Hand-over after the visit to the truck maker, Tuesday.

They sell handling equipment from a catalogue to small factories and warehouses. Their customers can't find people to shuttle pallets, so they want a low-lift pallet truck that drives itself and can also be walked by a hand tiller. They plan 300 a year at a middle price. Cost counts, but a cheap look would lose the sale.

**Load.** 1500 kg, centred 600 mm from the fork heel. The pallets are 1200 x 800 mm, entered from the short end. Two openings, each about 225 mm wide and 100 mm high, lie either side of a 145 mm middle block, and nothing crosses their floor. The forks must rise at least 100 mm, within 8 seconds.

**Space.** It passes 900 mm gates and 2.1 m doors, and parks in a 2 m bay. Goods lifts limit the empty truck to 350 kg.

**Duty.** Ten full pallets an hour over 50 m, an empty run back each time, and four hours between charges. At least 4 km/h laden on the level. Some sites have a 4% ramp, 15 m long. Indoors, on old concrete up to 10 mm out of flat under the truck.

**People.** It shares aisles with them and must stop before it reaches anyone ahead. ISO 3691-4 applies. They will step on its edges and lean on its screen: allow 500 N down and 300 N sideways.

**Fits with.** 48 V, like their chargers. Their stock 10-inch touch screen has a 75 mm VESA pattern.

**Their shop.** They cut, bend and weld steel. No mill there takes a welded frame, and the lathe stops at 400 mm length.

# The design

**1. What the load does to the truck**

The payload weighs 14.7 kN. With the drive wheel 185 mm behind the front datum and the load's centre at 1100, the lowered load rollers at 1508 carry 14.7 × 915/1323 = 10.2 kN. Raised, they swing in to about 1444 and carry 10.7 kN, or 5.35 kN each; I buy 750 kg rollers. The drive wheel sees 4.5 kN of payload and about 2 kN of truck, on a tyre rated for 1000 kg.

**2. Rollers under the load, not a counterweight**

Cantilevered forks would need no rollers. But a 2 m truck with 1150 mm forks leaves 850 mm of body, whose centre lies about 425 mm from the heel. Balance takes 1500 × 600/425 = 2.1 t, against 350 kg allowed. So rollers stand inside the fork tips, and the pallet's open floor lets them down.

Each fork is 160 wide and 85 high, at 195 mm from the middle. That leaves 42 mm to the middle block, 22 mm to the outer ones and 15 mm overhead.

**3. One steered drive wheel**

Two driven wheels steered by their speed difference would save the steering gear. Their turning centre lies on their own axle line, though, while fixed rollers over a metre behind want it on theirs. The lines are parallel, so the rollers would scrub in every turn. One steered wheel avoids this.

- **Traction:** 2.4 Nm × 25 × 0.95 = 57 Nm rated and 170 peak. Rolling laden takes about 37 Nm. A 4% ramp adds 1800 × 9.81 × 0.04 × 0.105 = 74 Nm. At 3000 rpm the 210 mm wheel gives 1.32 m/s.
- **Steering:** 1.27 Nm × 200 × 0.68 = 173 Nm, against an estimated 115 Nm to twist the laden tyre at rest. At rest the worm's friction holds the angle without a brake.
- **Bearing:** a bought crossed roller ring, 76.8 kN static, carries the whole drive.

**4. Keeping that wheel on a bad floor**

Rigid side casters would lift the drive wheel off wherever one stood on a 10 mm rise. Mine slide up 15 mm on two pins against a spring. Each presses with about 200 N on the level and 420 N on a 10 mm rise.

**5. One ram lifts both ends**

The ram pushes up the head of the fork frame. Two levers below and two links above guide it as a parallelogram. The levers also push a rod through each fork, which swings the roller arm down, so the forks stay level.

- **Ram:** payload and lifting parts need (1500 + 86) × 9.81 = 15.6 kN, and about 15.8 midway through the lift. A 45 mm ram at 130 bar gives 20.6 kN. At 1.9 l/min it rises 20 mm/s. A screw jack could do this, but would need its own overload limit and brake; the bought pump unit has relief, check and lowering valves.
- **Rods:** the worst moment is the start. The roller acts at 135 mm from the arm's pivot and the rod at 25, so with the fork frame's share each rod carries 5.3 × 135/25 = 29 kN. A 30 x 6 tube 985 mm between pins buckles at about 74 kN.
- **Levelling:** threads of 2.5 and 1.5 mm pitch at the rod's ends change its length by 1 mm a turn.
- **Forks:** 5 mm S355 channels, with an 8 x 25 bar inside each web. The bars more than halve the stress at the root, to roughly 50 to 60 MPa.
- **Cross shaft:** 30 mm, 490 long. It exceeds the lathe, so it is sawn from ground bar.

**6. A precise seat in a welded frame**

Welding would pull the slewing ring's seat out of true, and no mill here takes the frame. The 15 mm main plate is therefore milled alone, then shimmed and screwed under a welded shelf. The wheel's load presses it upward against that shelf, so the screws don't carry it.

**7. Walking it by hand**

The worm can hardly be driven backward, so the tiller steers through an encoder. The truck drives by hand only with the tiller between 8° and 70°; a gas spring raises it when released. Steel tubes in the grips take the hand's load, and the moulded shells are only skin.

**8. Seeing, stopping and power**

A navigation scanner tops the mast. A safety scanner with a 3 m field looks ahead near the floor, and a contact edge covers the bumper. A monitored stop at 1 m/s² takes 1.32²/2 = 0.9 m. If that controlled stop fails, the spring brake stops the truck in an estimated 2.5 m.

The 48 V, 23 Ah battery holds 1.1 kWh. An hour's duty takes about 61 Wh driving laden, 10 empty, 19 lifting and 157 for electronics.

Motor leads pass through the slewing ring's middle, tiller leads through its hollow shaft. The fork frame's cables hang in a clipped bow. The hose hangs in a U of 90 mm radius; it may bend to 75.

**9. How 300 a year are made**

- **Frames, panels, brackets:** laser-cut S235 and S355, bent or tenoned and welded. No press tools.
- **Pins, bosses, most shafts:** turned; most pivot pins are induction hardened and ground.
- **Gear case and wheel arms:** sand-cast ductile iron, milled at seats and joint faces.
- **Blue cover:** vacuum-formed ABS over one tool.
- **Tiller shells, throttle wheels, belly cap:** injection moulded, because hands and bodies touch them all day.
- **Bought:** motors, worm reducer, slewing ring, pump unit, battery, casters, rollers, bearings, seals, sensors, drives, screen.

**10. Order of assembly and service**

1. Ream the cylinder lugs on bulkhead and head plate before these are closed in. Weld the frames, bore the cross shaft's seats in line, coat, and press in the bushes.
2. Build the gearbox on the bench.
3. Screw the main plate under the shelf, then hang ring and gearbox; fit the casters.
4. Fit levers, rods, arms and rollers to the fork frame. Pin the cylinder's foot to the drive frame, then slide the fork frame in from behind and pin it.
5. Fit pump unit, hose and back plate, then electronics, steering gear and battery.
6. Mount tiller and mast, then rear panel and deck, screen, head, side panels, cover and bumper.

Six screws free the back plate to reach bleed screw, gland and hose. The battery slides out through a side door.

**11. Check against the brief**

The model still has the 23 Ah battery and 15 mm of caster travel, and it lacks the second safety scanner that is asked for below.

- **1500 kg at 600 mm:** ram, rods, rollers and forks hold by calculation; the whole is to be tested under a proof load. With stiff bushes, starting may take 122 of the 130 bar, a thin margin on estimated friction; if the test shows more, the ram must grow to 50 mm, which lifts 120 mm in 7.4 s. The bulkhead's lower edge under the cylinder, whose bending is still to be worked out, is the place to measure.
- **Pallet fit:** met, 15 mm overhead.
- **Lift:** met, 120 mm in 6 s.
- **Gate, bay, door:** met; 800 wide over the lifting eyes, 1734 long, 1900 high.
- **350 kg:** about 300 kg by estimate; to be weighed.
- **4 km/h:** met, 4.7 km/h, and up to 4.3 on sites with a ramp.
- **Ten pallets an hour:** met; 100 m at 1.2 m/s and a 6 s lift take 89 of the 360 s for each.
- **Ramp:** torque met, 111 of 170 Nm; motor heat to be tested.
- **Uneven floor:** met for a 10 mm rise under any one wheel, with 15 mm of caster travel, and 12 mm under the lowered forks; a twisted floor is missed. With one roller and the opposite caster 10 mm up, that caster needs 10 + 10 × 250/390 = 16.4 mm. The guide pins' collars must be 5 mm shorter, for 20 mm of travel, and this tested before release.
- **Four hours:** 1104/(247 + 5) = 4.4 h on the level, with 5 Wh an hour for the second safety scanner asked for below; to be tested. Four hours take 91% of the rated charge, so cells aged by a tenth miss them. Missed where every pallet climbs the ramp: 706 N × 15 m × 10 is about 37 Wh more an hour with losses, which leaves 3.8 h. For all sites the battery must therefore grow to 30 Ah before release: 1440/289 = 5.0 h with the ramp, and still four at about 80% of its charge. It adds about 4 kg; whether its cells go into the present case must still be checked, as the bay has hardly any room for a bigger one.
- **Stopping for people, ISO 3691-4:** body first, to be tested. Laden down the 4% ramp, 1 m/s² takes 189 + 74 - 37 = 226 Nm, more than the motor's 170, so there the spring brake must finish the stop. Its 2.5 m holds on the level. Down the ramp, a truck that rolls free from 1.32 m/s until the brake closes after 1.5 s would need 3.1 m, past the scanner's 3 m. On sites with a ramp the traction drive's safe limit is therefore set to 1.2 m/s everywhere, and the safety relay lets the brake close after 1.3 s at the latest. The truck then rolls 1.7 m and reaches 1.45 m/s; the brake's 300 Nm slow it at (300 + 37 - 74)/189 = 1.4 m/s², which takes another 0.8 m, 2.5 m in all. This must be tested before any truck is released to drive itself on a ramp. Forks first, missed: no safety scanner looks past the forks, and driverless travel that way is only held to 0.3 m/s. I left out a second safety scanner to save its price, but one must guard that way and stop the truck as the first does before any truck is released to drive itself. Where it can see past a loaded pallet has to be worked out.
- **Stepping and leaning:** 134 MPa in the bumper tube and 15 MPa at the mast's foot, where S235 yields at 235; their fixings are to be tested. 300 N at 1.4 m tips with 420 Nm, against about 300 × 9.81 × 0.2 = 590 Nm from the empty truck's weight.
- **48 V and VESA 75:** met in nominal voltage and hole pattern. The buyer must be asked whether the chargers suit lithium iron phosphate cells and the socket's pilot contact.
- **Shop limits:** met, at the price of shimming by hand and of a portable boring bar for the cross shaft's seats.
- **Middle price:** not costed, and the second safety scanner adds to every truck's price; the sum is due before release. Among the tools, the moulds weigh most at 300 a year.

design.py (build123d, millimetres) builds the pieces and their assembly, and ends with product, the parts list, where each made piece names the folder of its shop programs. Its other words: bodies: what moves as one, the first standing still; joins: how the copies of a body hold; joints: a tree, each at 0 in the pose drawn; stops: copies that meet at the end of a range; loops: pins that close a linkage; couples: gears, screws, belts and cables; followers: pushed along until they touch; rolls: how it runs on the floor; springs: their two ends; cables: drawn only; order: each copy with the way it comes from, and how far; show: about six seconds of the product at work; along: threaded on before the wire is fixed; carries: the load of its use; yearly: how many are made in a year; spec: the ratings, loads, sizes and flows of such a product; drives: what moves each axis; tools: tool points with their payload; unit: two parts of one bought reducer or screw. Part 1 of 6:

FILE: design.py
"""Autonomous low-lift pallet truck with a manual tiller, 1500 kg. x across, y from the blue front toward the fork tips, z up."""
import math
from functools import cache

from build123d import *


SIDES = (1, -1)  # right, left
PITCH = {3: 0.5, 4: 0.7, 5: 0.8, 6: 1, 8: 1.25, 10: 1.5, 12: 1.75, 16: 2, 20: 2.5}
CLEAR = {3: 3.4, 4: 4.5, 5: 5.5, 6: 6.6, 8: 9, 10: 11, 12: 13.5, 16: 17.5}
RUN, TIGHT, SEAT, WELD_GAP = 0.04, 0.03, 0.02, 0.4  # off a running shaft, on a pressed shaft, off the bore for a pressed outer ring, round a piece that is welded in
LEAD, TENON = 0.8, 0.5  # the chamfer at a seat's mouth; a welded tenon ends so far short of its slot's far side
DOWEL_SLIP, DOWEL_FLOAT = 0.02, 1  # on a hole that slides over its dowel; the second of two dowels stands in a slot that leaves it so much either way
EDGE_BREAK = 0.3  # laser-cut metal edges are brushed, or tumbled where a step says so; they are drawn square
KEY_SLIP = 0.06  # on a keyway that slides over its key: D10

# Body
HALF, REAR, SEAM, TOP, CORNER = 345, 460, 175, 726, 75
SKIRT_LOW, SKIRT_STEP, SKIRT_TOP, SKIRT_T, LOWER_T, LOWER_INSET = 50, 145, 264, 4, 5, 9
INSIDE = HALF - SKIRT_T
LIGHT_X, LIGHT_Y, LIGHT_Z, LIGHT_H = 237, 85, 215, 12
COVER_LOW, COVER_WALL, COVER_EDGE, COVER_DRAFT = 265, 3, 9, 1.5  # wall and draft
BEVEL_Z, BEVEL_Y, SHOULDER_Z, SHOULDER_X = 650, 45, 671, 298
FACET_X, FACET_Y, FACET_RUN, NOSE_X, NOSE_FLARE = 276, 76, 16, 78, 118
CAMERA_Z, CAMERA_HOLE = 548, 38
COVER_SCREW_X, COVER_SCREW_Z, COVER_SLEEVE = 228, 278, 8
COVER_BUFFER, COVER_TONGUE = (250, 112), (150, 140, 188)  # x, y; x, from y, to y
TONGUE_CRANK = (14, 5)  # the tip leads the tongue under the deck: length, drop
PANEL_T, PANEL_FRONT, DECK_X, TONGUE = 3, 177, 296, (72, 496)
DECK_SCREW_X, DECK_SCREW_Y, SHOULDER_SCREW_Z = 264, (205, 432), 652
TAB_Y, TAB_W, TAB_Z, TAB_T = (187, 444), 20, (240, 290), 6
REAR_SCREW_Y, REAR_SCREW_Z, REAR_FLANGE, REAR_WINDOW = 438, (330, 540), (424, 306, 630), ((271, 290), (190, 568))
RIVET_HOLE, RIVET_HEAD = 7, 0.6  # M5 rivet nuts
LINING = INSIDE - RIVET_HEAD
EYE_Y, EYE_Z, EYE_BAR = 345, 602, 40  # the left eye
STOP_Y, KEY_Y, RESET_Y, CHARGE_Y, DEVICE_HOLE, DOOR_TOP = 212, 258, 298, 400, 22.3, 570  # on the left side
DEVICES = (STOP_Y, KEY_Y, RESET_Y, CHARGE_Y)
STRIP_X, STRIP_Z, STRIP_T, STRIP_PLATE_X = 68, (64, 84), 2, 95
HOOD_X, HOOD_Y, HOOD_Z, HOOD_SCREW_Z, GUARD_Z = 38, -55, (140, 198), 170, 94
SCANNER_BACK, SCANNER_SOCKET, SCANNER_WINDOW = -2, (12, 177), (50, 28)  # y; x, z; the skirt is open behind the sockets
M12_THREAD, M12_RISE, M12_REACH = 8, 19, 32  # angled plugs, IEC 61076-2-101: into the socket, from its face to the cable, along the cable
BUMPER_D, BUMPER_X, BUMPER_Y, BUMPER_Z, BUMPER_END, BUMPER_R = 32, 365, -68, 64, 240, 90
BUMPER_TUBE, BUMPER_WALL, EDGE_CABLE = 22, 2.5, (290, BUMPER_Z + 10)  # the steel hoop inside the rubber contact edge; (y, z) where the edge's cable goes in
HOOP_INSET = (BUMPER_D - BUMPER_TUBE) / 2
BUMPER_SCREW_Y, BUMPER_SCREW_Z, BUMPER_TAB_T, PAD_T = (115, 205), 94, 5, 8

# Drive frame
BELT_T, BELT_WING, BELT_STRIP, SWING = 10, 212, 305, 158
CHEEK_X, CHEEK_T, CHEEK_Y = 189, 12, (45, 450)
BAY = CHEEK_X + CHEEK_T
MAIN_Z, MAIN_T, MAIN_FRONT, MAIN_GAP = 372, 15, 50, 5
FLOOR = MAIN_Z + MAIN_T
SHELF_T, SHELF_X, SHELF_Y, SHELF_TAB, SHELF_SHIM = 10, 161, 319, (30, 308), 2  # the main plate is machined by itself, and the wheel presses it up against this shelf
SHELF_Z, SHELF_TOP = FLOOR + SHELF_SHIM, FLOOR + SHELF_SHIM + SHELF_T
SHELF_SCREWS, SHELF_DOWELS = [(s * x, y) for x, y in ((171, 75), (171, 200), (15, 324)) for s in SIDES], [(s * 70, 328) for s in SIDES]
BULKHEAD_Y, BULKHEAD_T, BULKHEAD_LOW, BULKHEAD_X = 342, 10, 245, 160
ROOF_Z, ROOF_T, ROOF_X = 695, 10, 280
ROOF = ROOF_Z + ROOF_T
MAST_SLOT, CHUTE_X, CHUTE_Y, CHUTE_LIP = (24, 262, 414), 32, (300, 424), 18  # the way of the mast's cables through the top plate: half width, from y, to y; the chute under it
BOSS_D, BOSS_COLLAR, LEVER_BOSS_L, LINK_BOSS_L, RIB_BOSS_L = 40, 46, 20, 29, 24
SHELF_TENON, BULKHEAD_TENON = (105, 165), (265, 310)  # in the cheeks: from y to y, from z to z
CASTER_X, CASTER_Y, CASTER_H, CASTER_D, CASTER_TRAIL, CASTER_HOLES = 250, 125, 100, 75, 25, 62
CARRIER_T, GUIDE, GUIDE_PIN, GUIDE_PIN_Y, GUIDE_SCREW_Y = 12, (45, 136, 55), 16, 36, 58
CASTER_UP, SPRING_D, SPRING_WIRE, SPRING_FITTED, SPRING_FREE = 15, 32, 4.5, 92, 101  # 200 N on the level and 420 on a 10 mm sill, so that the empty truck's tyre keeps its grip
GUIDE_Z = SKIRT_STEP + BELT_T

# Lift linkage as (y, z), forks lowered
# With 1500 kg at 600 mm: 15.8 kN on the ram without friction, 29 kN in each rod, 5.5 kN on each roller, 4 kN in each upper link.
LIFT, PIN, PIN_BUSH, PIVOT_PIN, PIVOT_BUSH = 120, 20, 23, 25, 28
LEVER_PIN, SHAFT, ROD_PIN = (250, 155), (425, 95), (371, 64)
ARM_PIVOT, ARM_PIN, ROLLER = (1373, 35), (1356, 60), (1508, 40)
LINK_RISE, LINK_AHEAD, LINK_X, LINK_T, LINK_PLAY = 365, 4, 166, 10, 0.5
# Shim packs beside the levers' bosses and hubs centre the fork frame and take its side thrust; the upper links float on their rear pins, whose ends pass the cheeks at 6.
SIDE_ROOM, SHIM_PLAY = 3, 0.1
LINK_FRONT, LINK_REAR = ((y - LINK_AHEAD, z + LINK_RISE) for y, z in (LEVER_PIN, SHAFT))
SHAFT_D, SHAFT_BUSH, HUB_D, HUB_L, LEVER_T, LEVER_GAP = 30, 34, 40, 64, 12, 26
HUB_PIN, HUB_PIN_PITCH = 8, 14  # two spring pins in each hub, between the lever's plates, pass the torque of unevenly laden forks through the cross shaft
HUB_PINS = [s * HUB_PIN_PITCH / 2 for s in SIDES]
ROD_L = math.dist(ROD_PIN, ARM_PIN)
ROD_D, ROD_WALL, ROD_NUT, ROD_SLEEVE, ROD_EYE_L, ROD_THREAD = 30, 6, 82, 50, 128, 62  # the rod buckles at 74 kN
CLEVIS_L, CLEVIS_H, CLEVIS_T, CLEVIS_BLOCK = 80, 24, 12, (35, 50, 14)  # the block: high, along the rod, above its axis; laden, it bends with 63 MPa beside its thread
CLEVIS_NUT_D, CLEVIS_NUT_H, SPANNER_HOLE = 28, 14, 4  # round and thinner than the rod, so that it clears the fork's top plate at any angle
STUD_PITCH, STUD_COLLAR, STUD_L, ROD_NUT_H = 1.5, 24, 64, 10  # with 2.5 at its other end, a turn of the rod changes its length by 1 mm, and the roller's height by 5.4
ARM_X, ARM_DRAFT, ARM_BOSS, PIVOT_EYE, ROLLER_D, ROLLER_W, CAST_PLAY = (41, 57), 1, 18, 21, 80, 76, 1.5
CLEVIS_X, ARM_OUT = ARM_X[0] - CAST_PLAY - CLEVIS_T, ARM_X[1] + CAST_PLAY
ARM_SLOPE = math.degrees(math.atan2(ROLLER[1] - ARM_PIN[1], ROLLER[0] - ARM_PIN[0]))  # the casting parts along this line
CYLINDER_Y, CYLINDER_Z, RAM_PIN_Z, RAM_D, BARREL_D, BARREL_BORE, BARREL_Z, GLAND_THREAD, PORT_Z = 400, 258, 518, 45, 65, 50, (308, 461), 55, 295
RAM_EYE, EYE_END, RAM_PLAY, RAM_CONE = 42, 16, 0.07, 15  # the seal's lip passes clear of the pin hole and rides up the cone; 0.024 of the play is filled by the chrome
BLEED_Z, BLEED_FACE, BLEED_SEAL = 430, 0.7, 1.5
LUG_X, LUG_T, OIL_PORT, PORT_FACE, PORT_SEAL = RAM_EYE / 2 + 1.5, 15, 13.157, 2.5, 2.03  # the port is G 1/4
PACK_PORT, PACK_SCREWS = (372, 410), ((402, 398), (428, 426))
NIPPLE, ELBOW, HOSE_R, HOSE_LOW = (12, 20), (47, 58), 90, (385, 140)  # from the port's seal: the swivel nut's thread, the elbow's corner, and from there to the hose; its bends; (y, z) of its sag
# Each lift switch sees the edge of its own flag on the left rib, which stands three times the switching distance behind; the ram ends at 123.
LIFT_SWITCH_Y, DOWN_SWITCH_Z, UP_SWITCH_Z, DOWN_AT, UP_AT = 432, 360, 320, 3, 119
FLAG_W, FLAG_L, FLAG_T, FLAG_GAP, FLAG_HOLES, FLAG_HOLE = 24, 56, 10, 2, 24, 12  # the wide holes in the rib let each flag be set by 3 either way
LIFT_SWITCHES = [(LIFT_SWITCH_Y, z) for z in (DOWN_SWITCH_Z, UP_SWITCH_Z)]
FLAGS = [(LIFT_SWITCH_Y, z) for z in (DOWN_SWITCH_Z - DOWN_AT + FLAG_L / 2, UP_SWITCH_Z - UP_AT - FLAG_L / 2)]
FLAG_SCREWS = [(y, z + s * FLAG_HOLES / 2) for y, z in FLAGS for s in SIDES]

# Fork frame
FORK_X, FORK_W, FORK_TOP, FORK_T, FORK_R, FORK_L = 195, 160, 85, 5, 8, 1150
HEEL = TONGUE[1] + 4  # the load's face lies behind all of the body, and 25 mm or more stay free for fingers over the whole lift
TIP, WEB_END, TIP_W, TOE_Z, TIP_SENSOR_Z = HEEL + FORK_L, HEEL + FORK_L - 70, 72, 44, 62  # the nose
ROLLER_WINDOW, EAR_WINDOW = (44, 1462, 1554), (25, 61, 1342, 1398)
FORK_LOW, CONDUIT = 25, 10
FORK_BAR, FORK_BAR_END = (8, 25), 1340  # inside each web's lower edge: the root's weld sees 57 MPa laden
HEEL_T, HEEL_TOP, BACK_T, BACK_TOP, PALLET_SENSOR_Z = 15, 165, 6, 575, 135
RIB_X, RIB_T, RIB_FRONT, HEEL_X, HEAD_Z, HEAD_T, HEAD_Y = 145, 15, 393, 230, 538, 20, (360, 444)  # at the ram's end the head stays 14 under the top plate and 11 under the chute
RIB_TENON, RIB_NECK, BACK_NECK, BACK_SCREW_Z = (100, 128), (447, 420), (200, 278), (200, 290, 380)
BACK, BACK_X, BACK_FRONT = HEEL - HEEL_T, FORK_X + FORK_W / 2 + 6, HEEL - BACK_T
BACK_SCREWS = [(s * (RIB_X + RIB_T / 2), z) for z in BACK_SCREW_Z for s in SIDES]
CONDUIT_IN = FORK_T + FORK_R - (FORK_R - CONDUIT / 2) / math.sqrt(2)  # it lies in the fork's inner bend
TIP_CABLE = (FORK_X - FORK_W / 2 + CONDUIT_IN, FORK_TOP - CONDUIT_IN)

# Drive unit; "w" is the distance along the wheel's axle from the middle of the tread
STEER_Y, WHEEL_D, WHEEL_W, TYRE_BORE, WHEEL_PCD = 185, 210, 70, 170, 68
FAST, SLOW, STEER = (1.5, 17, 85), (2, 14, 70), (2.5, 18, 90)  # module, pinion's teeth, wheel's teeth
SLOW_SHIFT, BACKLASH, WORM_RATIO = 0.3, 0.1, 40
AXLE_Z = WHEEL_D / 2
COUNTER_Z = AXLE_Z + SLOW[0] * (SLOW[1] + SLOW[2]) / 2
MOTOR_Z = COUNTER_Z + FAST[0] * (FAST[1] + FAST[2]) / 2
CASE_TOP, CASE_R, CASE_TOP_HALF, CASE_LOW, CASE_ROOF, CASE_DRAFT = 325, 87.5, 72, 23, 299, 1.2
NOSE_W, PAD_W, BACK_W, FLOOR_W, RIM_W, LID_T = -9, 40, 42, 56, 104, 15
CUP_D, CUP_SHOULDER, TAPER_W, INNER_CUP_W, MOTOR_SPIGOT, MOTOR_HOLES = 62, 54, 17.25, 34, 60, 81
WHEEL_SEAT, COUNTER_SEAT = 30.02, 35.01  # m6 in the taper rollers; H7 round the countershaft's bearings, which float 0.2 between case and lid
WEB_W, FLANGE_W, FAST_W, SLOW_W = -22, -11, (58, 73), (75, 101)
LID_SCREWS = [(s * u, v) for u, v in ((56, 41), (85, 115), (78, 215), (46, 312)) for s in SIDES]
LID_DOWELS = [(s * 82, 165) for s in SIDES]
LID_EARS, LID_EAR, LID_BLEND = [p for p in LID_SCREWS + LID_DOWELS if p[1] < CASE_ROOF], 9, 10  # 6 of iron stand between each hole and the cored oil room
OIL_PLUGS, OIL_VENT = ((0, 38), (40, 155)), (0, 285)  # drain and level: the counter gear dips 26 mm and carries oil up to the motor's pinion
POWER_LEAD, BRAKE_LEAD, ENCODER_LEAD = GRIP_CABLES = (11, 11), (4, -3), (6, -14)  # the motor's flying leads in the ring gear: diameter, place along y
LEAD_OUTLET = 55  # from the motor's axis
CASE_SCREWS = [(w, s * u) for w, u in ((54, 57), (88, 28)) for s in SIDES]
CASE_DOWELS = [(70, s * 44) for s in SIDES]
RING_BORE, RING_D, RING_T, RING_PCD, RING_SINK, RING_RECESS = 90, 210, 25, (112, 187), 8, 2
RING_Z = MAIN_Z + RING_RECESS - RING_T
PINION, REDUCER_SPIGOT, REDUCER_H, WORM_OFFSET = (108, STEER_Y + 81), 60, 70, 40
REDUCER_SCREWS = ((38, 38), (38, -38), (-18, 40), (-18, -40))
STEER_POSTS, STEER_POST_D, STEER_POST_Z, STEER_POST_THREAD = [(-90, STEER_Y + s * 100) for s in SIDES], 25, 302, (12, 24)  # the gear case meets them at 92.5 degrees
STEER_SWITCHES = [(119, STEER_Y - 48), *((-66, STEER_Y + s * 110) for s in SIDES)]  # they see the lid's corners: straight on, and at 91 degrees

# Tiller; "h" is the distance along the arm from its pivot
YAW_Y, BRACKET_Z, BRACKET_X, BRACKET_T, BRACKET_Y, BRACKET_TOP = 100, 730, 55, 8, (18, 165), 858
PIVOT, TILLER_LEAN, TILLER_DOWN, TILLER_PIN = (56, 815), 6, 77, 16
TILLER_W, TILLER_D, TILLER_WALL, TILLER_L, TILLER_MITRE, TILLER_TAIL = 60, 50, 3, 304, 25, -21
STOP_BAR = 16  # one bar stops the arm upright and down
STOP_REACH = (TILLER_D + STOP_BAR) / 2 / math.cos(math.radians(TILLER_DOWN / 2))
STOP_AT = tuple(p + STOP_REACH * f(math.radians(TILLER_LEAN + TILLER_DOWN / 2)) for p, f in zip(PIVOT, (math.cos, math.sin)))
GAS_X, GAS_FOOT, GAS_AFT, GAS_H = 12, (29, 781), 8, 183
GAS_HEAD = tuple(Vector(PIVOT) + Vector(GAS_AFT, GAS_H).rotate(Axis.Z, TILLER_LEAN))[:2]
GAS_L = math.dist(GAS_FOOT, GAS_HEAD)
FRONT_PLATE_TOP, FRONT_SCREW_Z, CHEEK_SCREW = 776, (741, 768), (100, 734)  # the last holds each cheek while it is welded
HOUSING_Z, HOUSING_PILOT, HOUSING_PCD, YAW_SHAFT, YAW_NECK, DETENT_Z = 650, 68, 82, 30, 38, 674
YAW_LUG, YAW_STOP = (24, 58, 10), (52, 20)  # width, reach, thickness; the stop screws
TILT_SWITCH, TILT_CAM, TILT_CAM_T = [(74, 766), (74, 778)], (36, -122, -60), 5  # the cam covers the switch from 8 to 70 degrees, where the truck may drive
POD_X, POD_Z, POD_H, SHELL_WALL, SHELL_DRAFT = 38, 36, (210, 437), 3, 2
SHUT_OFF, ARM_PLAY = 3, 0.4  # the lean of the faces on which the shells' moulds shut in a window; the shells' room round the arm
SHELL_GATE = (16, POD_H[1])  # its vestige lies in the gap under the belly cap
GRIP_R, GRIP_H, GRIP_END, GRIP_BEND, WING_Z = 14, 394, 73, 44, 22
GRIP_CORNERS = ((196, GRIP_H - 8), (164, 278), (100, 258))
GRIP_CORE, GRIP_CORE_WALL, GRIP_CORE_PLAY, GRIP_CORE_END, GRIP_SCREW_X, GRIP_SCREW_SEAT = 22, 1.5, 0.6, 96, 85, 8  # a steel tube in each grip takes the hand's load to the arm
on_grip = lambda x: (x, GRIP_H + (GRIP_CORNERS[0][1] - GRIP_H) * (x - GRIP_END) / (GRIP_CORNERS[0][0] - GRIP_END))
GRIP_CORE_PATH = (on_grip(GRIP_CORE_END), *GRIP_CORNERS, (TILLER_W / 2 - TILLER_WALL, GRIP_CORNERS[-1][1]))
WING_SCREW, POD_SCREW, SENSOR_SCREW, BUTTON_AT, HORN_AT = (126, 286), (20, 424), (14, 368), (15, 320), (0, 344)
HEAD_CLIP_X, HEAD_CLIP_H, HEAD_SEAT, SENSOR_SEAT, CABLE_GUIDE = 8, 345, 9, 12, (-16, -12, 70)  # the cable is gripped in the head, and slides in a guide (x, y, h) whose screw shows on the arm's left
ARM_SCREWS, NUT_PLATE_T = [(s * 15, h) for h in (228, 290) for s in SIDES], 6
BELLY_H, THROTTLE_X, THROTTLE_W, THROTTLE_R, CAP_WALL = 33, 41, 28, 21, 2.5
BELLY_HINGE, BELLY_SWING, BELLY_PIN, BELLY_PIN_L = (-19, 412), 9, 4, 75  # (y, h): low and forward, so that a push from the front and one along the arm both tip the cap
BELLY_TAB_X, BELLY_TAB, BELLY_RIB, BELLY_DRAFT, BELLY_ROOT = 27, (2.6, 11.6), (2, 3.6), 0.6, 0.8  # the hinge's tabs: thickness, width; the rib on the switch: from y to y; their draft and root radius

# Mast
MAST_Y, MAST_D, MAST_WALL, MAST_TOP, FLANGE_T, MAST_SCREWS, GROMMET = 392, 80, 3, 1745, 10, (110, 64), 20
SCREEN_W, SCREEN_H, SCREEN_T, SCREEN_Y, SCREEN_LOW, VESA = 248, 190, 45, 292, 1305, 75
SCREEN_Z, HOLDER_Y, HOLDER_X, HOLDER_LOW, STATION_Z = SCREEN_LOW + SCREEN_H / 2, SCREEN_Y + SCREEN_T, 82, 1281, 1545
SADDLE_Z, SADDLE_T, SADDLE_SCREW_X = (1322, 1463), 15, 49
PLUG_COLLAR, PLUG_PCD, HEAD_BOX, HEAD_POSTS, HEAD_SHIFT, BEACON_Y = 6, 56, (150, 176, 70), (110, 130), -18, -74  # the head

# Electrics
BOARD_PLATE_T, BOARD_PLATE_SCREWS = 5, [(s * 149, z) for z in (469, 678) for s in SIDES]
BOARD_PLATE_Y = BULKHEAD_Y - BOARD_PLATE_T
TRACTION_DRIVE, STEERING_DRIVE, COMPUTER = ((-72, 480), (112, 90, 42, 7)), ((85, 512), (100, 66, 36, 5)), ((-76, 612), (124, 96, 52, 5))  # middle (x, z); width, height, depth, sockets
EAR = 8  # screw holes lie so far outside a case
BOARD_AT, BOARD, BOARD_R, BOARD_HOLES, BOARD_POST = (80, 612), (130, 100, 1.6), 3, (120, 90), 10
IO_INPUTS, IO_OUTPUTS = [(12 * k - 48, 41) for k in range(8)], [(10 * k - 48, -41) for k in range(7)]  # the board's sockets
IO_SUPPLY, IO_BUS, IO_ENCODER, IO_TILLER, IO_SAFETY = (28, -41), (46, -41), (56, -16), (56, 12), (-56, 0)
BAY_PLACES = (((112, 368), 70), ((112, 422), 70), ((112, 492), 70), ((115, 595), 100))  # on each cheek: middle (y, z), width of the case
BAY_UNITS = {"Main fuse": (1, 0, (50, 36, 4, 2)), "Precharge relay": (1, 1, (36, 30, 3, 1)), "Contactor": (1, 2, (66, 70, 3, 2)), "Converter": (1, 3, (76, 40, 4, 2)),  # side, place; height, depth, sockets in a row, rows
             "Speaker": (-1, 0, (66, 44, 1, 1)), "Horn": (-1, 1, (32, 30, 1, 1)), "Safety relay": (-1, 2, (100, 62, 4, 4)), "Network switch": (-1, 3, (70, 30, 6, 1))}
LOOP_X, LOOP_Z = -80, 544  # the fork frame's cables
CLIP, HEAD_CLIP, MAST_CLIP, SCANNER_CLIP, MOTOR_CLIP = (10, 1.2, 13, 4), (6, 1.2, 13, 4), (12, 1.2, 14, 4), (5, 1.2, 13, 4), (17, 1.4, 16.5, 5)  # P-clips: bore, wall, from the cable to the screw, screw
MAST_CLIP_Y, SCANNER_CLIP_X, SCANNER_RUN = 318, 95, SCANNER_BACK + M12_RISE  # the scanner's leads run along the skirt, outside the gearbox's sweep
FORK_CLIP_Z, PLATE_CLIP_Z, TILLER_CLIP_Z, MOTOR_CLIP_X, MOTOR_LOOP = 300, 500, 450, -118, (-76, 615)  # the last: (x, z) of the far upper corner of the motor cables' loop
BATTERY, BATTERY_Y, TRAY_Z, PLUG_AT, STRAP_Y, STRAP_Z, STRAP_GAP = (120, 216, 300), 312, 262, (370, 335), 282, 592, 3.5
BATTERY_X, BATTERY_Z, DOOR_PAD_Z = -215, TRAY_Z + PANEL_T, 330


def outline(*corners, mode=Mode.ADD):
    """Draws a closed outline through corners (u, v) or (u, v, radius)."""
    with BuildSketch() as shape:
        Polygon(*(c[:2] for c in corners), align=None)
        for u, v, radius in (c for c in corners if len(c) > 2):
            fillet(shape.vertices().sort_by_distance((u, v, 0))[0], radius)
    add(shape.sketch, mode=mode)


def mirrored(*corners):
    """The corners of a right half, followed by those of the left half."""
    return (*corners, *((-c[0], *c[1:]) for c in reversed(corners)))


def window(u0, v0, u1, v1, radius, mode=Mode.SUBTRACT):
    with Locations(((u0 + u1) / 2, (v0 + v1) / 2)):
        RectangleRounded(abs(u1 - u0), abs(v1 - v0), radius, mode=mode)


def holes(d, *points):
    with Locations(*points):
        Circle(d / 2, mode=Mode.SUBTRACT)


def dowel_slot(first, second):
    """The middles of the ends of the second dowel's slot, which points at the first."""
    way = (Vector(first) - Vector(second)).normalized()
    return [tuple(Vector(second) + way * s * DOWEL_FLOAT)[:2] for s in SIDES]


def dowel_seats(d, first, second, mode=Mode.SUBTRACT):
    """Draws the hole and the slot that slide over two dowels."""
    with Locations(first):
        Circle((d + DOWEL_SLIP) / 2, mode=mode)
    SlotCenterPoint(second, dowel_slot(first, second)[0], d + DOWEL_SLIP, mode=mode)


def wrapped(*circles):
    """Draws the outline of a band laid anticlockwise round circles ((u, v), radius)."""
    touches = []
    for (a, ra), (b, rb) in zip(circles, circles[1:] + circles[:1]):
        out = math.atan2(b[1] - a[1], b[0] - a[0]) - math.acos((ra - rb) / math.dist(a, b))
        touches += [(p[0] + r * math.cos(out), p[1] + r * math.sin(out)) for p, r in ((a, ra), (b, rb))]
    Polygon(*touches, align=None)
    for middle, radius in circles:
        with Locations(middle):
            Circle(radius)


def bent(t, radius, *points):
    """Draws the section of a bent sheet; the metal lies to the left of the line through points."""
    ways = [(Vector(b) - Vector(a)).normalized() for a, b in zip(points, points[1:])]
    lefts = [Vector(-w.Y, w.X) for w in ways]
    near, far = [points[0]], [tuple(Vector(points[0]) + lefts[0] * t)[:2]]
    for point, a, b, before, after in zip(points[1:], lefts, lefts[1:], ways, ways[1:]):
        outer, inner = (radius + t, radius) if before.cross(after).Z > 0 else (radius, radius + t)
        near.append((*point, outer))
        far.append((*tuple(Vector(point) + (a + b) * (t / (1 + a.dot(b))))[:2], inner))
    outline(*near, points[-1], tuple(Vector(points[-1]) + lefts[-1] * t)[:2], *reversed(far))


def turned(*corners):
    """The half section of a turned piece, from corners (diameter, z) or (diameter, z, chamfer)."""
    points, line = [Vector(c[0] / 2, c[1]) for c in corners], []
    for k, (corner, point) in enumerate(zip(corners, points)):
        neighbours = (points[k - 1], points[(k + 1) % len(points)])
        line += [point + (n - point).normalized() * corner[2] for n in neighbours] if len(corner) > 2 else [point]
    with BuildSketch(Plane.XZ) as section:
        Polygon(*line, align=None)
    return section.sketch


def sleeve(bore, d, z0, z1, edge=0.5):
    return turned((bore, z0, edge), (d, z0, edge), (d, z1, edge), (bore, z1, edge))


def at(point, axis=(0, 0, 1), x=None):
    return Plane(point, x_dir=x, z_dir=axis).location


def post(d, height, *places, mode=Mode.ADD):
    with Locations(*places):
        Cylinder(d / 2, height, align=(Align.CENTER, Align.CENTER, Align.MIN), mode=mode)


def drill(d, depth, *places):
    """Holes that go down the z axis of each place."""
    with Locations(*places):
        Cylinder(d / 2, depth, align=(Align.CENTER, Align.CENTER, Align.MAX), mode=Mode.SUBTRACT)


def tap(d, depth, *places):
    """Blind threads, with the core hole two pitches deeper."""
    drill(d, depth, *places)
    drill(round(d - PITCH[d], 1), depth + 2 * PITCH[d], *places)


def lead_in(d, *places):
    """Chamfers the mouths of holes that go down the z axis of each place."""
    with Locations(*places):
        Cone(d / 2 - LEAD, d / 2 + 3 * LEAD, 4 * LEAD, mode=Mode.SUBTRACT)


def lead_ins(d, t, *points):
    """Chamfers both mouths of holes through a plate."""
    lead_in(d, *(at((*p, z), (0, 0, way)) for p in points for z, way in ((t, 1), (0, -1))))


def tenon(u0, v0, u1, v1, mode=Mode.ADD):
    """Draws a tenon that locates a plate for welding, or, subtracted, its slot."""
    play = WELD_GAP * (mode == Mode.SUBTRACT)
    with Locations(((u0 + u1) / 2, (v0 + v1) / 2)):
        Rectangle(abs(u1 - u0) + play, abs(v1 - v0) + play, mode=mode)


def block(x0, x1, y0, y1, z0, z1, mode=Mode.ADD):
    with Locations(((x0 + x1) / 2, (y0 + y1) / 2, (z0 + z1) / 2)):
        Box(abs(x1 - x0), abs(y1 - y0), abs(z1 - z0), mode=mode)


def circle_of(count, pcd, start=0, middle=(0, 0)):
    turns = [math.radians(start + 360 * k / count) for k in range(count)]
    return [(middle[0] + pcd / 2 * math.cos(a), middle[1] + pcd / 2 * math.sin(a)) for a in turns]


def corners_of(width, height, middle=(0, 0)):
    return [(middle[0] + s * width / 2, middle[1] + t * height / 2) for t in SIDES for s in SIDES]


def ears_of(middle, width):
    return [(middle[0] + s * (width / 2 + EAR), middle[1]) for s in SIDES]


def both(point):
    return [(s * point[0], *point[1:]) for s in SIDES]


def teeth(module, count, shift=0.0):
    """Draws a hobbed spur gear of 20 degrees pressure angle, with a tooth on +x."""
    pressure, pitch = math.radians(20), module * count / 2
    base, tip, root = pitch * math.cos(pressure), pitch + module * (1 + shift), pitch - module * (1.25 - shift)
    involute = lambda r: math.tan(a := math.acos(min(base / r, 1))) - a
    thick = module * (math.pi / 2 + 2 * shift * math.tan(pressure)) - BACKLASH
    half = lambda r: thick / (2 * pitch) + involute(pitch) - involute(r)
    spot = lambda r, a: Vector(r * math.cos(a), r * math.sin(a))
    blend = 0.25 * module
    low, foot = max(base, root + blend), half(root) + 0.6 * blend / root
    radii = [low + (tip - low) * f for f in (0, 0.15, 0.4, 0.7, 1)]
    edges = []
    for k in range(count):
        a, step = 2 * math.pi * k / count, 2 * math.pi / count
        edges += [Edge.make_spline([spot(root, a + s * foot), *(spot(r, a + s * half(r)) for r in radii)]) for s in SIDES]
        edges += [Edge.make_line(spot(tip, a - half(tip)), spot(tip, a + half(tip))), Edge.make_line(spot(root, a + foot), spot(root, a + step - foot))]
    add(Face(Wire(edges)))


def keyway(bore, width, depth):
    """Draws a hub's bore with its keyway on +x (DIN 6885)."""
    holes(bore, (0, 0))
    Rectangle(bore / 2 + depth, width, align=(Align.MIN, Align.CENTER), mode=Mode.SUBTRACT)


def key_seat(d, z, length, width, depth):
    """The sketch of a key's seat on the +x side of a shaft."""
    with BuildSketch(Plane((d / 2 - depth, 0, z), x_dir=(0, 0, 1), z_dir=(1, 0, 0))) as seat:
        SlotOverall(length, width)
    return seat.sketch


# ---------------------------------------------------------------- drive frame, welded
def skirt_line(inset):
    return (-HALF + inset, REAR), (-HALF + inset, inset), (HALF - inset, inset), (HALF - inset, REAR)


def make_upper_skirt():
    with BuildPart() as skirt:
        with BuildSketch(Plane.XY.offset(SKIRT_STEP)):
            bent(SKIRT_T, CORNER - SKIRT_T, *skirt_line(0))
        extrude(amount=SKIRT_TOP - SKIRT_STEP)
        for s in SIDES:
            block(s * LIGHT_X, s * (HALF + 1), -1, LIGHT_Y, LIGHT_Z - LIGHT_H / 2, LIGHT_Z + LIGHT_H / 2, Mode.SUBTRACT)
        with BuildSketch(Plane.XZ):  # the scanner is plugged in from inside
            with Locations((0, SCANNER_SOCKET[1])):
                RectangleRounded(*SCANNER_WINDOW, 8)
        extrude(amount=-SKIRT_T, mode=Mode.SUBTRACT)
    return skirt.part


def make_lower_skirt():
    with BuildPart() as skirt:
        with BuildSketch(Plane.XY.offset(SKIRT_LOW)):
            bent(LOWER_T, CORNER - LOWER_INSET - LOWER_T, *skirt_line(LOWER_INSET))
        extrude(amount=SKIRT_STEP - SKIRT_LOW)
        drill(5, LOWER_T, *(at((s * STRIP_X, LOWER_INSET, z), (0, -1, 0)) for s in SIDES for z in STRIP_Z))
        drill(CLEAR[8], LOWER_T, *(at((s * (HALF - LOWER_INSET), y, BUMPER_SCREW_Z), (s, 0, 0)) for s in SIDES for y in BUMPER_SCREW_Y))
        drill(GROMMET, LOWER_T, at((LOWER_INSET - HALF, *EDGE_CABLE), (-1, 0, 0)))
    return skirt.part


def make_belt_plate():
    with BuildPart() as plate:
        with BuildSketch():
            outline(*mirrored((INSIDE, SKIRT_T, CORNER - SKIRT_T), (INSIDE, REAR)))
            holes(2 * SWING, (0, STEER_Y))
            outline(*mirrored((SWING, STEER_Y), (SWING, BELT_WING), (BELT_STRIP, BELT_WING, 12), (BELT_STRIP, REAR)), mode=Mode.SUBTRACT)
            for x, y in both((CASTER_X, CASTER_Y)):
                holes(SPRING_D + 5, (x, y))
                holes(GUIDE_PIN + 2, *((x, y + s * GUIDE_PIN_Y) for s in SIDES))
                holes(8, *((x, y + s * GUIDE_SCREW_Y) for s in SIDES))
            holes(4, *both((SCANNER_CLIP_X, SCANNER_RUN + SCANNER_CLIP[2])))
        extrude(amount=BELT_T)
    return plate.part


def make_cheek():
    (front, rear), (y, z) = CHEEK_Y, LEVER_PIN
    with BuildPart() as cheek:
        with BuildSketch():
            outline((front, GUIDE_Z), (BELT_WING + 4, GUIDE_Z), (BELT_WING + 4, z - 34, 25), (y + 30, z - 34, 30), (BULKHEAD_Y, BULKHEAD_LOW - 8, 20),
                    (rear, TRAY_Z - 2, 10), (rear, ROOF_Z), (front, ROOF_Z))
            window(75, 190, 185, 345, 25)
            window(200, 410, 325, 480, 20)  # cable ways
            window(190, 625, 315, 672, 20)
            holes(BOSS_D + WELD_GAP, LEVER_PIN, LINK_FRONT)
            tenon(SHELF_TENON[0], SHELF_Z, SHELF_TENON[1], SHELF_TOP, Mode.SUBTRACT)
            tenon(BULKHEAD_Y, BULKHEAD_TENON[0], BULKHEAD_Y + BULKHEAD_T, BULKHEAD_TENON[1], Mode.SUBTRACT)
            holes(28, PACK_PORT)
            holes(8, *PACK_SCREWS)
            holes(12, *LIFT_SWITCHES)  # M12 x 1
            holes(6, *((STRAP_Y + s * 11, STRAP_Z) for s in SIDES))
            holes(5, *ears_of(PLUG_AT, 60), *(p for middle, width in BAY_PLACES for p in ears_of(middle, width)))
        extrude(amount=CHEEK_T)
    return cheek.part


def make_shelf():
    tab_x, tab_y = SHELF_TAB
    with BuildPart() as shelf:
        with BuildSketch():
            outline(*mirrored((tab_x, tab_y, 5), (tab_x, SHELF_Y, 5), (SHELF_X, SHELF_Y, 12), (SHELF_X, MAIN_FRONT, 5), (CHEEK_X, MAIN_FRONT), (CHEEK_X, BULKHEAD_Y)))
            for s in SIDES:
                tenon(s * CHEEK_X, SHELF_TENON[0], s * (BAY - TENON), SHELF_TENON[1])
            holes(10, *SHELF_SCREWS)
            holes(8, *SHELF_DOWELS)
        extrude(amount=SHELF_T)
    return shelf.part


def make_main_plate():
    with BuildPart() as plate:
        with BuildSketch():
            window(MAIN_GAP - CHEEK_X, MAIN_FRONT, CHEEK_X - MAIN_GAP, BULKHEAD_Y - MAIN_GAP, 10, Mode.ADD)
            holes(CLEAR[10], *SHELF_SCREWS)
            dowel_seats(8, *SHELF_DOWELS)
            holes(CLEAR[12], *STEER_POSTS)
            holes(150, (0, STEER_Y))
            holes(8, *circle_of(12, RING_PCD[1], 15, (0, STEER_Y)))
            holes(REDUCER_SPIGOT + 0.2, PINION)
            holes(6, *((PINION[0] + u, PINION[1] + v) for u, v in REDUCER_SCREWS))
            holes(12, *STEER_SWITCHES)  # M12 x 1
            holes(5, (MOTOR_CLIP_X, STEER_Y - MOTOR_CLIP[2]))
        extrude(amount=MAIN_T)
        post(RING_D + 0.1, RING_RECESS, (0, STEER_Y), mode=Mode.SUBTRACT)  # centres the slewing ring
        tap(6, 12, *(at((s * 18, MAIN_FRONT, MAIN_T / 2), (0, -1, 0)) for s in SIDES))
    return plate.part


def make_bulkhead():
    with BuildPart() as wall:
        with BuildSketch():
            outline(*mirrored((CHEEK_X, BULKHEAD_LOW), (CHEEK_X, SHELF_TOP + 8), (BULKHEAD_X, SHELF_TOP + 8, 8), (BULKHEAD_X, ROOF_Z), (CHUTE_X + 6, ROOF_Z), (CHUTE_X + 6, ROOF_Z - 6, 3)))
            tenon(TENON - BAY, BULKHEAD_TENON[0], BAY - TENON, BULKHEAD_TENON[1])
            window(-128, 425, 128, 662, 25)
            holes(6, *BOARD_PLATE_SCREWS)
        extrude(amount=BULKHEAD_T)
    return wall.part


def make_cylinder_lug():
    root = BULKHEAD_Y + BULKHEAD_T
    with BuildPart() as lug:
        with BuildSketch():
            outline((root, BULKHEAD_LOW), (CYLINDER_Y - 12, CYLINDER_Z - 23, 30), (CYLINDER_Y + 23, CYLINDER_Z - 23, 22), (CYLINDER_Y + 23, CYLINDER_Z + 22, 18),
                    (root + 20, CYLINDER_Z + 22, 5), (root + 16, SHELF_TOP), (root, SHELF_TOP))
            holes(PIN_BUSH, (CYLINDER_Y, CYLINDER_Z))
        extrude(amount=LUG_T)
        lead_ins(PIN_BUSH, LUG_T, (CYLINDER_Y, CYLINDER_Z))
    return lug.part


def make_top_plate():
    with BuildPart() as plate:
        with BuildSketch():
            outline(*mirrored((BAY + 10, CHEEK_Y[0], 10), (ROOF_X, 95, 20), (ROOF_X, CHEEK_Y[1], 10)))
            for s in SIDES:
                window(s * 45, 175, s * 172, 322, 25)
                window(s * 215, 235, s * 262, 402, 15)
                window(s * 75, 70, s * 172, 150, 20)
            window(-MAST_SLOT[0], MAST_SLOT[1], MAST_SLOT[0], MAST_SLOT[2], 15)
            holes(10, *corners_of(*MAST_SCREWS, (0, MAST_Y)))
            holes(HOUSING_PILOT + 0.3, (0, YAW_Y))
            holes(CLEAR[6], *circle_of(4, HOUSING_PCD, 45, (0, YAW_Y)))
            holes(10, *both((YAW_STOP[0], YAW_Y + YAW_STOP[1])))
            holes(4, *both(COVER_BUFFER))
            holes(5, *(p for y in DECK_SCREW_Y for p in both((DECK_SCREW_X, y))))
        extrude(amount=ROOF_T)
        with Locations(*((*p, ROOF_T) for p in circle_of(4, HOUSING_PCD, 45, (0, YAW_Y)))):
            CounterSinkHole(CLEAR[6] / 2, 6.75, counter_sink_angle=90)
    return plate.part


def make_cable_chute():  # carries the mast's cables over the rising head plate and the bulkhead
    nose, tail = CHUTE_Y
    with BuildPart() as chute:
        with BuildSketch(Plane.YZ):
            bent(PANEL_T, 8 * PANEL_T, (tail, 0), (nose, 0), (nose - CHUTE_LIP, -CHUTE_LIP))
        extrude(amount=CHUTE_X, both=True)
        drill(4, PANEL_T, (MAST_CLIP[2], MAST_CLIP_Y))
    return chute.part


def collared(bore, seat, length):
    """A boss that goes into its plate until the collar, which begins at z = seat, stops it."""
    return turned((bore, 0, 0.5), (BOSS_D, 0, 0.5), (BOSS_D, seat), (BOSS_COLLAR, seat), (BOSS_COLLAR, length, 0.5), (bore, length, 0.5))


def make_lever_boss():
    with BuildPart() as boss:
        revolve(collared(PIN_BUSH, BAY - FORK_X + LEVER_BOSS_L / 2, LEVER_BOSS_L), Axis.Z)
    return boss.part


LINK_BOSS_X, RIB_BOSS_X = LINK_X + LINK_T + LINK_PLAY, LINK_X - SIDE_ROOM  # their faces toward the link


def make_link_boss():
    with BuildPart() as boss:
        revolve(collared(PIN, BAY - LINK_BOSS_X, LINK_BOSS_L), Axis.Z)
    return boss.part


def make_rib_boss():
    with BuildPart() as boss:
        revolve(collared(PIN, RIB_BOSS_X - RIB_X, RIB_BOSS_L), Axis.Z)
    return boss.part


def make_eye_bar():
    length = INSIDE - BAY
    with BuildPart() as bar:
        revolve(turned((0, 0), (EYE_BAR, 0, 1), (EYE_BAR, length, 1), (0, length)), Axis.Z)
        tap(12, 22, (0, 0, length))
    return bar.part


def make_steering_post():
    length = MAIN_Z - STEER_POST_Z
    with BuildPart() as stop:
        revolve(turned((0, 0), (STEER_POST_D, 0, 1), (STEER_POST_D, length, 0.5), (0, length)), Axis.Z)
        tap(*STEER_POST_THREAD, (0, 0, length))
    return stop.part


def make_cover_tab():
    with BuildPart() as tab:
        with BuildSketch():
            window(-TAB_W / 2, TAB_Z[0], TAB_W / 2, TAB_Z[1], 3, Mode.ADD)
            holes(6, (0, COVER_SCREW_Z))
        extrude(amount=TAB_T)
    return tab.part


def make_battery_tray():
    half = BATTERY[1] / 2 + 1 + PANEL_T
    with BuildPart() as tray:
        with BuildSketch():
            bent(PANEL_T, PANEL_T, (-half - 2, 40), (-half - 2, 0), (half + 2, 0), (half + 2, 40))
        extrude(amount=INSIDE - BAY)
    return tray.part


def make_scanner_hood():
    with BuildPart() as hood:
        with BuildSketch(Plane.XY.offset(HOOD_Z[0])):
            bent(PANEL_T, PANEL_T, (-HOOD_X, 0), (-HOOD_X, HOOD_Y), (HOOD_X, HOOD_Y), (HOOD_X, 0))
        extrude(amount=HOOD_Z[1] - HOOD_Z[0])
        drill(CLEAR[8], PANEL_T, at((0, HOOD_Y, HOOD_SCREW_Z), (0, -1, 0)))
    return hood.part


def make_scanner_guard():
    with BuildPart() as guard:
        with BuildSketch():
            outline(*mirrored((HOOD_X - 4, HOOD_Y + 2, 14), (HOOD_X - 4, LOWER_INSET)))
        extrude(amount=8)
    return guard.part


def make_strap_plate():
    with BuildPart() as plate:
        with BuildSketch():
            outline(*mirrored((STRIP_PLATE_X, SKIRT_LOW + 2, 4), (STRIP_PLATE_X, SKIRT_STEP - 2, 4), (HOOD_X + 4, SKIRT_STEP - 2, 4), (HOOD_X + 4, GUARD_Z - 6, 4)))
            holes(CLEAR[5], *(p for z in STRIP_Z for p in both((STRIP_X, z))))
        extrude(amount=PANEL_T)
    return plate.part


# ---------------------------------------------------------------- skin
def behind(a, b, c, depth):
    """The plane through three points, moved by depth toward the middle of the body; its normal points outward."""
    normal = (Vector(b) - Vector(a)).cross(Vector(c) - Vector(a)).normalized()
    normal = normal if normal.dot(Vector(a) - Vector(0, SEAM, CAMERA_Z)) > 0 else -normal
    return Plane(Vector(a) - normal * depth, z_dir=normal)


COVER_FRONT, COVER_SLOPE = SKIRT_T - COVER_WALL, math.tan(math.radians(COVER_DRAFT))
cover_top = lambda y: TOP - 0.3 - (SEAM - y) * COVER_SLOPE


@cache
def cover_body(inset):
    """The solid cover less inset all round; it runs on past the trimmed lower and rear edges."""
    r, low, rear, drawn = COVER_EDGE, COVER_LOW - 40, SEAM + 30, lambda y: (SEAM - y) * COVER_SLOPE
    top = behind((0, SEAM, cover_top(SEAM)), (100, SEAM, cover_top(SEAM)), (0, 0, cover_top(0)), r)
    with BuildPart() as core:
        with BuildSketch(Plane.XY.offset(low)):
            outline(*mirrored((HALF - drawn(r) - r, COVER_FRONT + r, CORNER - r), (HALF - drawn(rear) - r, rear)))
        extrude(amount=TOP - low)
        split(bisect_by=top, keep=Keep.BOTTOM)
        split(bisect_by=behind((0, COVER_FRONT, BEVEL_Z), (100, COVER_FRONT, BEVEL_Z), (0, BEVEL_Y, cover_top(BEVEL_Y)), r), keep=Keep.BOTTOM)
        for s in SIDES:
            facet = (s * FACET_X, COVER_FRONT, BEVEL_Z), (s * (HALF - 3), FACET_Y, BEVEL_Z)
            split(bisect_by=behind((s * HALF, SEAM, SHOULDER_Z), (s * (HALF - drawn(0) * 1.8), 0, SHOULDER_Z), (s * SHOULDER_X, SEAM, TOP), r), keep=Keep.BOTTOM)
            split(bisect_by=behind(*facet, (s * (FACET_X + FACET_RUN), COVER_FRONT, COVER_LOW), r), keep=Keep.BOTTOM)
            split(bisect_by=behind(*facet, (s * (FACET_X - 8), BEVEL_Y, cover_top(BEVEL_Y)), r), keep=Keep.BOTTOM)
    with BuildPart() as nose:  # stands out of the front bevel, under the tiller
        with BuildSketch(Plane.XY.offset(BEVEL_Z - 30)):
            outline(*mirrored((NOSE_X - 3, COVER_FRONT + r), (NOSE_FLARE + 5, BEVEL_Y + 2 * r)))
        extrude(amount=TOP - BEVEL_Z + 30)
        split(bisect_by=top, keep=Keep.BOTTOM)
    return offset(core.part, r - inset, mode=Mode.PRIVATE) + offset(nose.part, r - inset, mode=Mode.PRIVATE)


def make_cover():
    outside, inside = cover_body(0), cover_body(COVER_WALL)
    with BuildPart() as cover:
        add(outside)
        add(inside, mode=Mode.SUBTRACT)
        block(-HALF - 5, HALF + 5, -5, SEAM, COVER_LOW, TOP + 5, Mode.INTERSECT)
        drill(CAMERA_HOLE, 10, at((0, 0, CAMERA_Z), (0, -1, 0)))
        drill(COVER_SLEEVE + 0.5, 10, *(at((s * COVER_SCREW_X, 0, COVER_SCREW_Z), (0, -1, 0)) for s in SIDES))
        with BuildSketch(Plane.XY.offset(TOP - 10)):
            with Locations((0, SEAM)):
                SlotCenterToCenter(2 * (SEAM - YAW_Y), 42, rotation=90)  # slides past the tiller shaft
        extrude(amount=12, mode=Mode.SUBTRACT)
    return cover.part


def make_cover_tongue():  # slides under the deck
    flat, (tip, drop) = COVER_TONGUE[2] - COVER_TONGUE[1], TONGUE_CRANK
    with BuildPart() as tongue:
        with BuildSketch(Plane.YZ):
            bent(PANEL_T, 8 * PANEL_T, (0, 0), (flat, 0), (flat + tip, -drop))
        extrude(amount=30, both=True)
    return tongue.part

def make_shoulder():
    length, top = REAR - PANEL_FRONT, TOP - PANEL_T
    with BuildPart() as rail:
        with BuildSketch(Plane.XZ):
            bent(PANEL_T, PANEL_T, (LINING, SHOULDER_SCREW_Z - 14), (LINING, SHOULDER_Z + 4), (SHOULDER_X + 2, top), (DECK_SCREW_X - 14, top))
        extrude(amount=length / 2, both=True)
        for y in DECK_SCREW_Y:
            drill(RIVET_HOLE, PANEL_T, at((LINING, y - REAR + length / 2, SHOULDER_SCREW_Z), (1, 0, 0)))
            drill(CLEAR[5], PANEL_T, (DECK_SCREW_X, y - REAR + length / 2, top))
    return rail.part


def make_deck():
    with BuildPart() as deck:
        with BuildSketch():
            window(-DECK_X, PANEL_FRONT, DECK_X, REAR, 2, Mode.ADD)
            with Locations((0, REAR)):  # open behind the mast, so that the deck comes off
                SlotCenterToCenter(2 * (REAR - MAST_Y), MAST_D + 2, rotation=90, mode=Mode.SUBTRACT)
            holes(CLEAR[5], *(p for y in DECK_SCREW_Y for p in both((DECK_SCREW_X, y))))
        extrude(amount=PANEL_T)
    return deck.part


def make_deck_tongue():
    with BuildPart() as tongue:
        with BuildSketch():
            outline(*mirrored((MAST_D / 2 + 0.5, MAST_Y + 18), (MAST_D / 2 + 0.5, REAR + 0.5), (TONGUE[0], REAR + 0.5), (*TONGUE, 10)))
            holes(MAST_D + 2, (0, MAST_Y))
        extrude(amount=PANEL_T)
    return tongue.part


def side_panel_outline(low=COVER_LOW, high=SHOULDER_Z):
    window(PANEL_FRONT, low, REAR, high, 2, Mode.ADD)
    holes(CLEAR[6], *((y, COVER_SCREW_Z) for y in TAB_Y))
    holes(CLEAR[5], *((y, SHOULDER_SCREW_Z) for y in DECK_SCREW_Y), *((REAR_SCREW_Y, z) for z in REAR_SCREW_Z))
    holes(CLEAR[12], (EYE_Y, EYE_Z))


def make_right_panel():
    with BuildPart() as panel:
        with BuildSketch():
            side_panel_outline()
        extrude(amount=PANEL_T)
    return panel.part


def make_left_panel():
    with BuildPart() as panel:
        with BuildSketch():
            side_panel_outline(low=DOOR_TOP + 1)
            holes(DEVICE_HOLE, *((y, EYE_Z) for y in DEVICES))
        extrude(amount=PANEL_T)
    return panel.part


def make_battery_door():  # keeps the battery on its plug, and carries no lead
    with BuildPart() as door:
        with BuildSketch():
            side_panel_outline(high=DOOR_TOP)
            with Locations(*((BATTERY_Y, 400 + 16 * k) for k in range(6))):
                SlotOverall(120, 6, mode=Mode.SUBTRACT)  # vents
        extrude(amount=PANEL_T)
    return door.part


def make_rear_panel():
    (front, low, high), edge, (wide, narrow) = REAR_FLANGE, INSIDE - 8, REAR_WINDOW
    with BuildPart() as panel:
        with BuildSketch(Plane.XY.offset(low)):
            bent(PANEL_T, PANEL_T, (LINING, front), (LINING, REAR), (-LINING, REAR), (-LINING, front))
        extrude(amount=high - low)
        with BuildSketch(Plane.XZ.offset(-REAR)):
            outline(*mirrored((edge, GUIDE_Z + 2, 3), (edge, SHOULDER_Z + 3, 3), (SHOULDER_X - 4, TOP - 7, 3), (MAST_D / 2, TOP - 7), (MAST_D / 2, TOP - PANEL_T)))
        extrude(amount=PANEL_T)
        with BuildSketch(Plane.XZ.offset(-REAR)):  # the fork frame rises in this opening, 25 mm clear of its edges
            outline(*mirrored((wide[0], 0), (*wide, 3), (narrow[0], wide[1], 10), (*narrow, 10)))
        extrude(amount=PANEL_T, mode=Mode.SUBTRACT)
        drill(RIVET_HOLE, PANEL_T, *(at((s * LINING, REAR_SCREW_Y, z), (s, 0, 0)) for s in SIDES for z in REAR_SCREW_Z))
    return panel.part


def light_line(inset, short):
    """Along a front corner, about the middle of its radius."""
    x, y = HALF - CORNER, CORNER
    return (LIGHT_X - x + short, inset - y), (CORNER - inset, inset - y), (CORNER - inset, LIGHT_Y - y - short)


def make_light_lens():
    with BuildPart() as lens:
        with BuildSketch():
            bent(SKIRT_T + 1, CORNER - SKIRT_T, *light_line(-1, 0.3))
        extrude(amount=LIGHT_H / 2 - 0.3, both=True)
    return lens.part


def bumper_line(inset):
    x, y = BUMPER_X - inset, BUMPER_Y + inset
    with BuildLine(mode=Mode.PRIVATE) as path:
        FilletPolyline((-x, BUMPER_END), (-x, y), (x, y), (x, BUMPER_END), radius=BUMPER_R - inset)
    return path.line


def make_bumper():
    path = bumper_line(HOOP_INSET)
    with BuildPart() as hoop:
        with BuildSketch(Plane((HOOP_INSET - BUMPER_X, BUMPER_END, 0), z_dir=(0, -1, 0))):
            Circle(BUMPER_TUBE / 2)
            holes(BUMPER_TUBE - 2 * BUMPER_WALL, (0, 0))
        sweep(path=path)
    return hoop.part


def make_bumper_edge():  # without its switching chamber
    path = bumper_line(0)
    with BuildPart() as edge:
        with BuildSketch(Plane((-BUMPER_X, BUMPER_END, 0), x_dir=(1, 0, 0), z_dir=(0, -1, 0))):
            Circle(BUMPER_D / 2)
            holes(BUMPER_TUBE, (HOOP_INSET, 0))
            with Locations((HOOP_INSET, 0)):
                Rectangle(BUMPER_D, BUMPER_TUBE, align=(Align.MIN, Align.CENTER), mode=Mode.SUBTRACT)
            split(bisect_by=Plane.YZ.offset(HOOP_INSET + 5), keep=Keep.BOTTOM)
        sweep(path=path)
    return edge.part


def make_bumper_tab():
    with BuildPart() as tab:
        with BuildSketch():
            window(BUMPER_SCREW_Y[0] - 16, BUMPER_Z - 10, BUMPER_SCREW_Y[1] + 16, BUMPER_SCREW_Z + 15, 6, Mode.ADD)
            holes(CLEAR[8], *((y, BUMPER_SCREW_Z) for y in BUMPER_SCREW_Y))
        extrude(amount=BUMPER_TAB_T)
    return tab.part


def make_bumper_pad():
    with BuildPart() as pad:
        with BuildSketch():
            window(BUMPER_SCREW_Y[0] - 16, BUMPER_Z - 10, BUMPER_SCREW_Y[1] + 16, BUMPER_SCREW_Z + 15, 6, Mode.ADD)
            holes(8, *((y, BUMPER_SCREW_Z) for y in BUMPER_SCREW_Y))
        extrude(amount=PAD_T)
    return pad.part


# ---------------------------------------------------------------- sprung side casters
def make_caster_carrier():
    with BuildPart() as carrier:
        with BuildSketch():
            RectangleRounded(86, 106, 8)
            holes(8, *corners_of(CASTER_HOLES, CASTER_HOLES))
            holes(12, *((0, s * GUIDE_PIN_Y) for s in SIDES))
        extrude(amount=CARRIER_T)
    return carrier.part


GUIDE_PIN_L = GUIDE_Z + GUIDE[2] - CASTER_H - CARRIER_T


def make_guide_pin():
    collar, d = SKIRT_STEP - CASTER_UP - CASTER_H - CARRIER_T, GUIDE_PIN - RUN
    with BuildPart() as pin:
        revolve(turned((0, 0.5 - CARRIER_T), (12 + TIGHT, 0.5 - CARRIER_T, 0.8), (12 + TIGHT, 0), (24, 0, 0.5), (24, collar, 0.5), (d, collar), (d, GUIDE_PIN_L, 1), (0, GUIDE_PIN_L)), Axis.Z)
        tap(8, 16, (0, 0, GUIDE_PIN_L))
    return pin.part


SPRING_POCKET = CASTER_H + CARRIER_T + SPRING_FITTED - GUIDE_Z


def make_caster_guide():
    with BuildPart() as guide:
        with BuildSketch():
            Rectangle(*GUIDE[:2])
            holes(GUIDE_PIN + 2, *((0, s * GUIDE_PIN_Y) for s in SIDES))
            holes(CLEAR[8], *((0, s * GUIDE_SCREW_Y) for s in SIDES))
        extrude(amount=GUIDE[2])
        post(SPRING_D + 3, SPRING_POCKET, (0, 0), mode=Mode.SUBTRACT)
        lead_ins(GUIDE_PIN + 2, GUIDE[2], *((0, s * GUIDE_PIN_Y) for s in SIDES))
    return guide.part
